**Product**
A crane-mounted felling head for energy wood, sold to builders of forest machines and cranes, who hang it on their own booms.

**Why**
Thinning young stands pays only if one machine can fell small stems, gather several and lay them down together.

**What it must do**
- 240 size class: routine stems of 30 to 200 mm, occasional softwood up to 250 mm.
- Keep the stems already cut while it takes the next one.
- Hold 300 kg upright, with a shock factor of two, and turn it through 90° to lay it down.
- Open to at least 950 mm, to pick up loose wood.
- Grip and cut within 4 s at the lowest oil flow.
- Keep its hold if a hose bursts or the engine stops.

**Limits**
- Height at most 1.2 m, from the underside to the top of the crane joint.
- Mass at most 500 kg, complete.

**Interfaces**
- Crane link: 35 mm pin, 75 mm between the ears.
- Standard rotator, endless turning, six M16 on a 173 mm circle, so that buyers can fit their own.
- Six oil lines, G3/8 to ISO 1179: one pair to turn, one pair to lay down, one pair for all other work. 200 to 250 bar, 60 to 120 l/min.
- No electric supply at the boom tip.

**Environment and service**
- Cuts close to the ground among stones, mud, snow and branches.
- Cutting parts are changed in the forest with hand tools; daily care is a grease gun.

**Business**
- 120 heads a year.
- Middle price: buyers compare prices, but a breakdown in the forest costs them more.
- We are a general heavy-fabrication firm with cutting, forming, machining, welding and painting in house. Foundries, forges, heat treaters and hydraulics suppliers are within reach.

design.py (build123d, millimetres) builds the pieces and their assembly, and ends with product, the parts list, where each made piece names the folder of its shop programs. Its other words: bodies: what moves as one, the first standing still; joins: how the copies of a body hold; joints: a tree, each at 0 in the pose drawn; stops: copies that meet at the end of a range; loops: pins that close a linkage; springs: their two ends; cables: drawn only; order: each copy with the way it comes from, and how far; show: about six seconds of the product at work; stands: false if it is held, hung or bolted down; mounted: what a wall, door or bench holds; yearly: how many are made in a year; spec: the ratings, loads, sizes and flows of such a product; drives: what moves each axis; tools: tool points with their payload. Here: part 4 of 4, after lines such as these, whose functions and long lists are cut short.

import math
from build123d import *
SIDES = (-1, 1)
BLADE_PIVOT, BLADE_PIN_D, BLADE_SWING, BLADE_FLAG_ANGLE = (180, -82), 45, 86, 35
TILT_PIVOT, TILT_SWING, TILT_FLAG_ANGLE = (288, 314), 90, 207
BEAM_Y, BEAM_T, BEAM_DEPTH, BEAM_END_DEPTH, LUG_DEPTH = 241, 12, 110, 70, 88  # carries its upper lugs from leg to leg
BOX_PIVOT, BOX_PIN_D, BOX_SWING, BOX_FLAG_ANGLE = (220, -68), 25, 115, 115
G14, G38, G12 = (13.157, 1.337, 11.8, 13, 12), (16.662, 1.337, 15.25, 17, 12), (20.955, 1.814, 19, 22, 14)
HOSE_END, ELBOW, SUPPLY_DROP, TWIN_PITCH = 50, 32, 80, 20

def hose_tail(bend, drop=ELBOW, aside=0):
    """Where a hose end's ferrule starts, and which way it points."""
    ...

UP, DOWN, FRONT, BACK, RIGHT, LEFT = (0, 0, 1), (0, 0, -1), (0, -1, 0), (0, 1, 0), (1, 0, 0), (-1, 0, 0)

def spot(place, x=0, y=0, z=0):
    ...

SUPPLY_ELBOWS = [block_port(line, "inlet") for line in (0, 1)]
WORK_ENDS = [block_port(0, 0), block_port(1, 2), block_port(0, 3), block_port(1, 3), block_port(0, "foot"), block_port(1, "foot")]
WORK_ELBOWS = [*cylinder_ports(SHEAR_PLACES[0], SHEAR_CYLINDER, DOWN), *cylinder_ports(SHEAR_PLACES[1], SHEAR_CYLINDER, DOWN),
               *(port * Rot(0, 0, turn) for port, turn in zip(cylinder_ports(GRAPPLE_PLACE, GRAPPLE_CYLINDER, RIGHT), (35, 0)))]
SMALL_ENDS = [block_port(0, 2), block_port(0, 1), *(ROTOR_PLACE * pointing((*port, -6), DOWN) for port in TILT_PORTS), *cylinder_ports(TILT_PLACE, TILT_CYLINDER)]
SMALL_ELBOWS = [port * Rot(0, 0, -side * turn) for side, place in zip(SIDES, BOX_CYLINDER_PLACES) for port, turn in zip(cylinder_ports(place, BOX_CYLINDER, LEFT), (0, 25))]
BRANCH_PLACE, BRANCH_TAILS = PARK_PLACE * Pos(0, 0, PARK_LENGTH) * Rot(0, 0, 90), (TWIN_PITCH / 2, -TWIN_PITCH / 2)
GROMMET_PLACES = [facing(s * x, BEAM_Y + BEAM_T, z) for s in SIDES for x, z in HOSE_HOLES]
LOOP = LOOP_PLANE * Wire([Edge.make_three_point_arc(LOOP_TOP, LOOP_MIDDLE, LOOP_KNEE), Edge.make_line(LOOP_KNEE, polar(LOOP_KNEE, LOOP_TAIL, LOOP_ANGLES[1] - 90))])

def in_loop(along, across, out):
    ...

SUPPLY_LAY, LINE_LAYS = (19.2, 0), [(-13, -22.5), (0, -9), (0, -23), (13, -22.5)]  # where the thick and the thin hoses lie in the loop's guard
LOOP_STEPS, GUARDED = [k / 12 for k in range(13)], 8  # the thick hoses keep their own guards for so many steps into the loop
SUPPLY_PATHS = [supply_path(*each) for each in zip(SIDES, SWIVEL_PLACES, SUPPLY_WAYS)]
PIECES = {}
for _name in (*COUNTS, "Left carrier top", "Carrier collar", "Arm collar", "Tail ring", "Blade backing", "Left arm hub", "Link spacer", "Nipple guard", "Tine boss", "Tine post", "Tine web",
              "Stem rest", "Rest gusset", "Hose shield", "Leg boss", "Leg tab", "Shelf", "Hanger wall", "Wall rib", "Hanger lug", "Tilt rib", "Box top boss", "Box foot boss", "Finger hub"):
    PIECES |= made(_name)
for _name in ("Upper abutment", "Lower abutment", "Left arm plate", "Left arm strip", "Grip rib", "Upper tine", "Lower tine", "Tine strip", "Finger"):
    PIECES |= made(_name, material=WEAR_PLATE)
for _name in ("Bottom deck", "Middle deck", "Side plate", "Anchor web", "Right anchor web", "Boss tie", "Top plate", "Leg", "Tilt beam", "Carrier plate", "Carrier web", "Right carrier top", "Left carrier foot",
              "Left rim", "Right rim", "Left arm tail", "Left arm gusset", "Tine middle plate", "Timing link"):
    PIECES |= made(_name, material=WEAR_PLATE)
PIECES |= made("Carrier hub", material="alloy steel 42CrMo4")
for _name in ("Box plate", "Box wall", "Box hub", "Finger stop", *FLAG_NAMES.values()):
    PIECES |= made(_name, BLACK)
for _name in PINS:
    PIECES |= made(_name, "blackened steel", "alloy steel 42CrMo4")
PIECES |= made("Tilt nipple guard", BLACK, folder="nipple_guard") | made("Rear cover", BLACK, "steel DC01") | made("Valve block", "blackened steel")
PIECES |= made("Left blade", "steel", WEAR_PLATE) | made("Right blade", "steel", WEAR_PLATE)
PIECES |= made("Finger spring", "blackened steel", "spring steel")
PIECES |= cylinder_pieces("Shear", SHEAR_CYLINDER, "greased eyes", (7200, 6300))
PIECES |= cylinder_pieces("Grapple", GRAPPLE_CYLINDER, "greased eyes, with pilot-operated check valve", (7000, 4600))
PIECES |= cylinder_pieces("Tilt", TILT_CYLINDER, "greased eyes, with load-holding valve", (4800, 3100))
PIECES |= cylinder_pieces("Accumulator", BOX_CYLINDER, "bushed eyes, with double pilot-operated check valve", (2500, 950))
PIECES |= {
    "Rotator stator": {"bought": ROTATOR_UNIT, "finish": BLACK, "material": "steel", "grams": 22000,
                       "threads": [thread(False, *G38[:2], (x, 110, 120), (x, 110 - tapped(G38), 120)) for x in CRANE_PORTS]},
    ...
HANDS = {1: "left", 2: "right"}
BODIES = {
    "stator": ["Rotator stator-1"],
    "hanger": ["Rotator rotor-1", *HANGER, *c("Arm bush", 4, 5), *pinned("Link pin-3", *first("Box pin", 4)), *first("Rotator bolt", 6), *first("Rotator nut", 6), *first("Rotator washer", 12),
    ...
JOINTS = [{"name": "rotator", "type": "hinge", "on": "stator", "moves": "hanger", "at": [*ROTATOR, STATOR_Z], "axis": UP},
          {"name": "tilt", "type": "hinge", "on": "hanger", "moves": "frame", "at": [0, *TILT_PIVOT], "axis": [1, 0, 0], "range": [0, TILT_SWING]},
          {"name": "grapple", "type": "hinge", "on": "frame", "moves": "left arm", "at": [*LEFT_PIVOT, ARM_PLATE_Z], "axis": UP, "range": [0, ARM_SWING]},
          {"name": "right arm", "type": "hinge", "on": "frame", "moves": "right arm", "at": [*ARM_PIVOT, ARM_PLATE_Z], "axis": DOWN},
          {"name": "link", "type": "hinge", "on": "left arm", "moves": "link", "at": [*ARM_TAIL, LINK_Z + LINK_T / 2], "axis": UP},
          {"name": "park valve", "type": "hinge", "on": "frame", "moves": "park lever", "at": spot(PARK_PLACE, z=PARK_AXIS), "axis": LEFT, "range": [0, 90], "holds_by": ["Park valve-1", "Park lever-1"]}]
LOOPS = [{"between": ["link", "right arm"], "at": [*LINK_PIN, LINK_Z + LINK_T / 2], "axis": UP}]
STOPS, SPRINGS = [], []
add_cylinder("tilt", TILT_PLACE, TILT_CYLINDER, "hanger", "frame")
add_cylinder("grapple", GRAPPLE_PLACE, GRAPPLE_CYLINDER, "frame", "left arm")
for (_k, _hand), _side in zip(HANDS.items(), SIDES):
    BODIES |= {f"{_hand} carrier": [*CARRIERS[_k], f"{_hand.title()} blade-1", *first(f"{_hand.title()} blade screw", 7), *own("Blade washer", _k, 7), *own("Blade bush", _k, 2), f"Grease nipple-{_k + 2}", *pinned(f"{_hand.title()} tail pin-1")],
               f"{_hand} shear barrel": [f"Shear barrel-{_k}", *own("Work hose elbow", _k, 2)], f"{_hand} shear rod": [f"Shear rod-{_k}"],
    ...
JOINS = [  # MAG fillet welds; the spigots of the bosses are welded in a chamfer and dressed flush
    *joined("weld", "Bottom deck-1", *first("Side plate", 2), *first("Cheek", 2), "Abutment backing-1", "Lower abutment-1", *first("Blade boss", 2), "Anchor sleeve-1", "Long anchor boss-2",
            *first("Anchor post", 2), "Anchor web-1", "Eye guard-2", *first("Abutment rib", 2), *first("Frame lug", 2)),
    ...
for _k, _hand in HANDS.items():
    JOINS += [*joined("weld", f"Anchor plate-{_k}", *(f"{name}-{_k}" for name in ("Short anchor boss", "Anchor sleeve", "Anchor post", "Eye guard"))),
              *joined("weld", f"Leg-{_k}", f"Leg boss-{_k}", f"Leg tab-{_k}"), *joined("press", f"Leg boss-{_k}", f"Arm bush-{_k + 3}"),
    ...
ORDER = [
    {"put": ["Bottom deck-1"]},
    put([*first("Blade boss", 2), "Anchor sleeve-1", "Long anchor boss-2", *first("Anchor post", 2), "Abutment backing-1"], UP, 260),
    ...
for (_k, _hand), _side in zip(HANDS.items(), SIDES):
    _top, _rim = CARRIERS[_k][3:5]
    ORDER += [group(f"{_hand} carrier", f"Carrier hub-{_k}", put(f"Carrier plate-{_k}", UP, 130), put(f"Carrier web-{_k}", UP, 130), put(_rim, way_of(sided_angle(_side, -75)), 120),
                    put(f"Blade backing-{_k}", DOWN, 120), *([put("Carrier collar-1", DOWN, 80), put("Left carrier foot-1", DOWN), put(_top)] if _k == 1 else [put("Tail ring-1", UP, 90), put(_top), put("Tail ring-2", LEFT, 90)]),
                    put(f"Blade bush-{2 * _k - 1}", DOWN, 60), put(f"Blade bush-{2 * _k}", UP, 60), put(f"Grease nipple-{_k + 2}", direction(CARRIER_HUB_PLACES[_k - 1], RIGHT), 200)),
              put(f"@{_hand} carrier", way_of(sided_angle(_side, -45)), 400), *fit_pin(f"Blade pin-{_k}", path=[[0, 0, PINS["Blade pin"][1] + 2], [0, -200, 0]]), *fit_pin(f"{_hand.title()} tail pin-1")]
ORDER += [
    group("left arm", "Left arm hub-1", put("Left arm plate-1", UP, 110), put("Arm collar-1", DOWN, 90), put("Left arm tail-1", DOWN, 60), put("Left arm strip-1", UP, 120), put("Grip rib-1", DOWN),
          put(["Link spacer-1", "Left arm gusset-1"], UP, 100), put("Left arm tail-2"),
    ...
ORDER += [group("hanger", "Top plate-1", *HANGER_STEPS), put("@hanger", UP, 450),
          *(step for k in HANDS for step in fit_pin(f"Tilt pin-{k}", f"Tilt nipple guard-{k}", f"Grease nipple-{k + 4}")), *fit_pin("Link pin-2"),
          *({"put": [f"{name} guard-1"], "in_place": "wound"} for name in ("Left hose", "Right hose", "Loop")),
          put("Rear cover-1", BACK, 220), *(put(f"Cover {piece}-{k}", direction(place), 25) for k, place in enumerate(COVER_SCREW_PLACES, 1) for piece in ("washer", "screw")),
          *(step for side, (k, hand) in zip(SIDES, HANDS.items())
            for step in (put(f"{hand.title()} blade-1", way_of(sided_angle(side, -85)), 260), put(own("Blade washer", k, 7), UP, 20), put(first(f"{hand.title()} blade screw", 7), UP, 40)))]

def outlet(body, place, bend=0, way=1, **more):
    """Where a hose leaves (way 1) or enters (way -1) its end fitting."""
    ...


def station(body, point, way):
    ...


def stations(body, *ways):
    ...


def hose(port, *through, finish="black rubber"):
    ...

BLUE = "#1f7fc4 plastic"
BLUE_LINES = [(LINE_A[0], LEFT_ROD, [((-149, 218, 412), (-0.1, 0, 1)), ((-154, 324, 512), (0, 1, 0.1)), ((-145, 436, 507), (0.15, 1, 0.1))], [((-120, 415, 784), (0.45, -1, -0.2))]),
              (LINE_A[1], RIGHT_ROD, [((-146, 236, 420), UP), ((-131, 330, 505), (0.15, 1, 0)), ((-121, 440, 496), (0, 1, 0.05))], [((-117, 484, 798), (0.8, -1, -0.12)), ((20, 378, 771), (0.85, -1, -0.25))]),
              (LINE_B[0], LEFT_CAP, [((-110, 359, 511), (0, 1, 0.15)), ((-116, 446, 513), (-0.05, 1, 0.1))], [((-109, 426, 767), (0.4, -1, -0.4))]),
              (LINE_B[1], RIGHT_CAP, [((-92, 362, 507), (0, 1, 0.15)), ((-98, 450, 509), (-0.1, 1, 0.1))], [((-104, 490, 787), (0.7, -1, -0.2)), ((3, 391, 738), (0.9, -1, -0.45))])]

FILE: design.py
CABLES = [
    *(hose(G12, *(station("hanger", path @ (k / 14), path % (k / 14)) for k in range(14)), *(station("hanger", in_loop(t, side * SUPPLY_LAY[0], SUPPLY_LAY[1]), LOOP % t) for t in LOOP_STEPS[GUARDED:]),
           outlet("frame", elbow, 90, -1, drop=SUPPLY_DROP)) for side, path, elbow in zip(SIDES, SUPPLY_PATHS, SUPPLY_ELBOWS)),
    *(hose(G14, start, *stations("frame", *over), *(station("hanger", in_loop(t, *lay), -(LOOP % t)) for t in LOOP_STEPS[::-2]), *stations("hanger", *under, (spot(GROMMET_PLACES[k], z=BEAM_T / 2), FRONT)),
           outlet(f"{HANDS[k // 2 + 1]} accumulator barrel", SMALL_ELBOWS[k], 90, -1), finish=BLUE) for (start, k, over, under), lay in zip(BLUE_LINES, LINE_LAYS)),
    hose(G14, outlet("hanger", SMALL_ENDS[2]), station("tilt barrel", (-10, 100, 629), (0.2, 0.6, -1)), outlet("tilt barrel", SMALL_ENDS[4], way=-1)),
    hose(G14, outlet("hanger", SMALL_ENDS[3]), station("tilt barrel", (11, 92, 610), (-0.1, 0.4, -1)), outlet("tilt barrel", SMALL_ENDS[5], way=-1)),
    hose(G38, outlet("frame", WORK_ENDS[0]), station("frame", (-52, 170, 414), (1, -0.4, 0.2)), outlet("grapple barrel", WORK_ELBOWS[4], 90, -1)),
    hose(G38, outlet("frame", WORK_ENDS[1]), station("frame", (-63, 190, 335), (1, -0.75, 0.25)), outlet("grapple barrel", WORK_ELBOWS[5], 90, -1)),
    hose(G38, outlet("frame", WORK_ENDS[2]), *stations("frame", ((-69, 198, 292), (1, -0.4, 0)), ((52, 203, 250), (1, 0.45, -1))), outlet("left shear barrel", WORK_ELBOWS[0], 90, -1)),
    hose(G38, outlet("frame", WORK_ENDS[3]), *stations("frame", ((-58, 219, 280), (1, -0.8, -0.25)), ((26, 201, 229), (0.85, 0.2, -1))), outlet("left shear barrel", WORK_ELBOWS[1], 90, -1)),
    hose(G38, outlet("frame", WORK_ENDS[4]), *stations("frame", ((-136, 402, 97), (0.1, -0.5, -1)), ((-116, 314, 37), (0.2, -1, 0.1))), outlet("right shear barrel", WORK_ELBOWS[2], 90, -1)),
    hose(G38, outlet("frame", WORK_ENDS[5]), *stations("frame", ((-95, 397, 94), (0.1, -0.6, -1)), ((-75, 301, 35), (0.2, -1, 0.1))), outlet("right shear barrel", WORK_ELBOWS[3], 90, -1))]


def drive(joint, piece, k, rated, peak, speed):
    return {"joint": joint, "by": [f"{piece} barrel-{k}", f"{piece} rod-{k}"], "rated": rated, "peak": peak, "speed": speed, "brake": True}


def both(joint, value):
    return {f"{hand} {joint}": value for hand in HANDS.values()}


OIL_IN = [spot(elbow * hose_tail(90, SUPPLY_DROP), z=HOSE_END - 3) for elbow in SUPPLY_ELBOWS]
product = {
    "name": "Energy wood head", "yearly": 120, "pieces": PIECES, "bodies": BODIES, "joins": JOINS, "joints": JOINTS, "loops": LOOPS, "stops": STOPS, "springs": SPRINGS, "cables": CABLES, "order": ORDER,
    # Torques are those of 200 bar (rated) and 250 bar (peak) on each cylinder's shortest lever. The blades get 15 to 18 kNm through the cut, 124 kN on each edge as they meet.
    "drives": [{"joint": "rotator", "by": ["Rotator stator-1", "Rotator rotor-1"], "rated": 1280, "peak": 1600, "speed": 120, "brake": True},
               drive("tilt", "Tilt", 1, 4000, 5000, 70), drive("grapple", "Grapple", 1, 6500, 8100, 100),
               *(drive(f"{hand} blade", "Shear", k, 7900, 9900, 75) for k, hand in HANDS.items()),
               *(drive(f"{hand} accumulator", "Accumulator", k, 650, 820, 140) for k, hand in HANDS.items())],
    "tools": [{"on": "Centre post-1", "at": [0, -205, 300], "payload_kg": 300}],
    "stands": False, "mounted": ["Rotator stator-1"],
    # Line A grips, then cuts and opens the accumulator, whose fingers fold round the stem and spring straight. The frame tilts the stem down. Line B closes the accumulator, then lets the stem go
    "show": [{"move": {"rotator": 25, "grapple": 85}, "seconds": 0.85}, {"move": {**both("blade", BLADE_SWING), **both("accumulator", 85), **both("finger", 82)}, "seconds": 1.15},
             {"move": {**both("accumulator", BOX_SWING), **both("finger", 0)}, "seconds": 0.3},
             {"move": {"rotator": -35, "tilt": TILT_SWING}, "seconds": 1.3}, {"move": both("accumulator", 0), "seconds": 0.85},
             {"move": {"grapple": 0, **both("blade", 0)}, "seconds": 1.15}, {"move": {"tilt": 0, "rotator": 0}, "seconds": 1.3}],
    "spec": {"mates": [["Rotator stator-1", "G3/8"], ["Top plate-1", "PCD 173"]],
             "flows": [{"of": "hydraulic oil", "bar": 250, "in": OIL_IN[0], "out": spot(WORK_ENDS[0], z=HOSE_END - 3), "bore": 8},
                       {"of": "hydraulic oil", "bar": 250, "in": OIL_IN[1], "out": spot(BRANCH_PLACE * hose_tail(90, aside=BRANCH_TAILS[0]), z=HOSE_END - 3), "bore": 6,
                        "open": {"park valve": 0}, "shut": {"park valve": 90}}],
             "loads": [{"in": "Valve block-1", "bar": 250}, {"joint": "right blade", "newton_metres": 18000}, {"on": "Centre post-1", "newtons": 6000, "way": [0, 0, -1]}],
             "grams": 435000}}
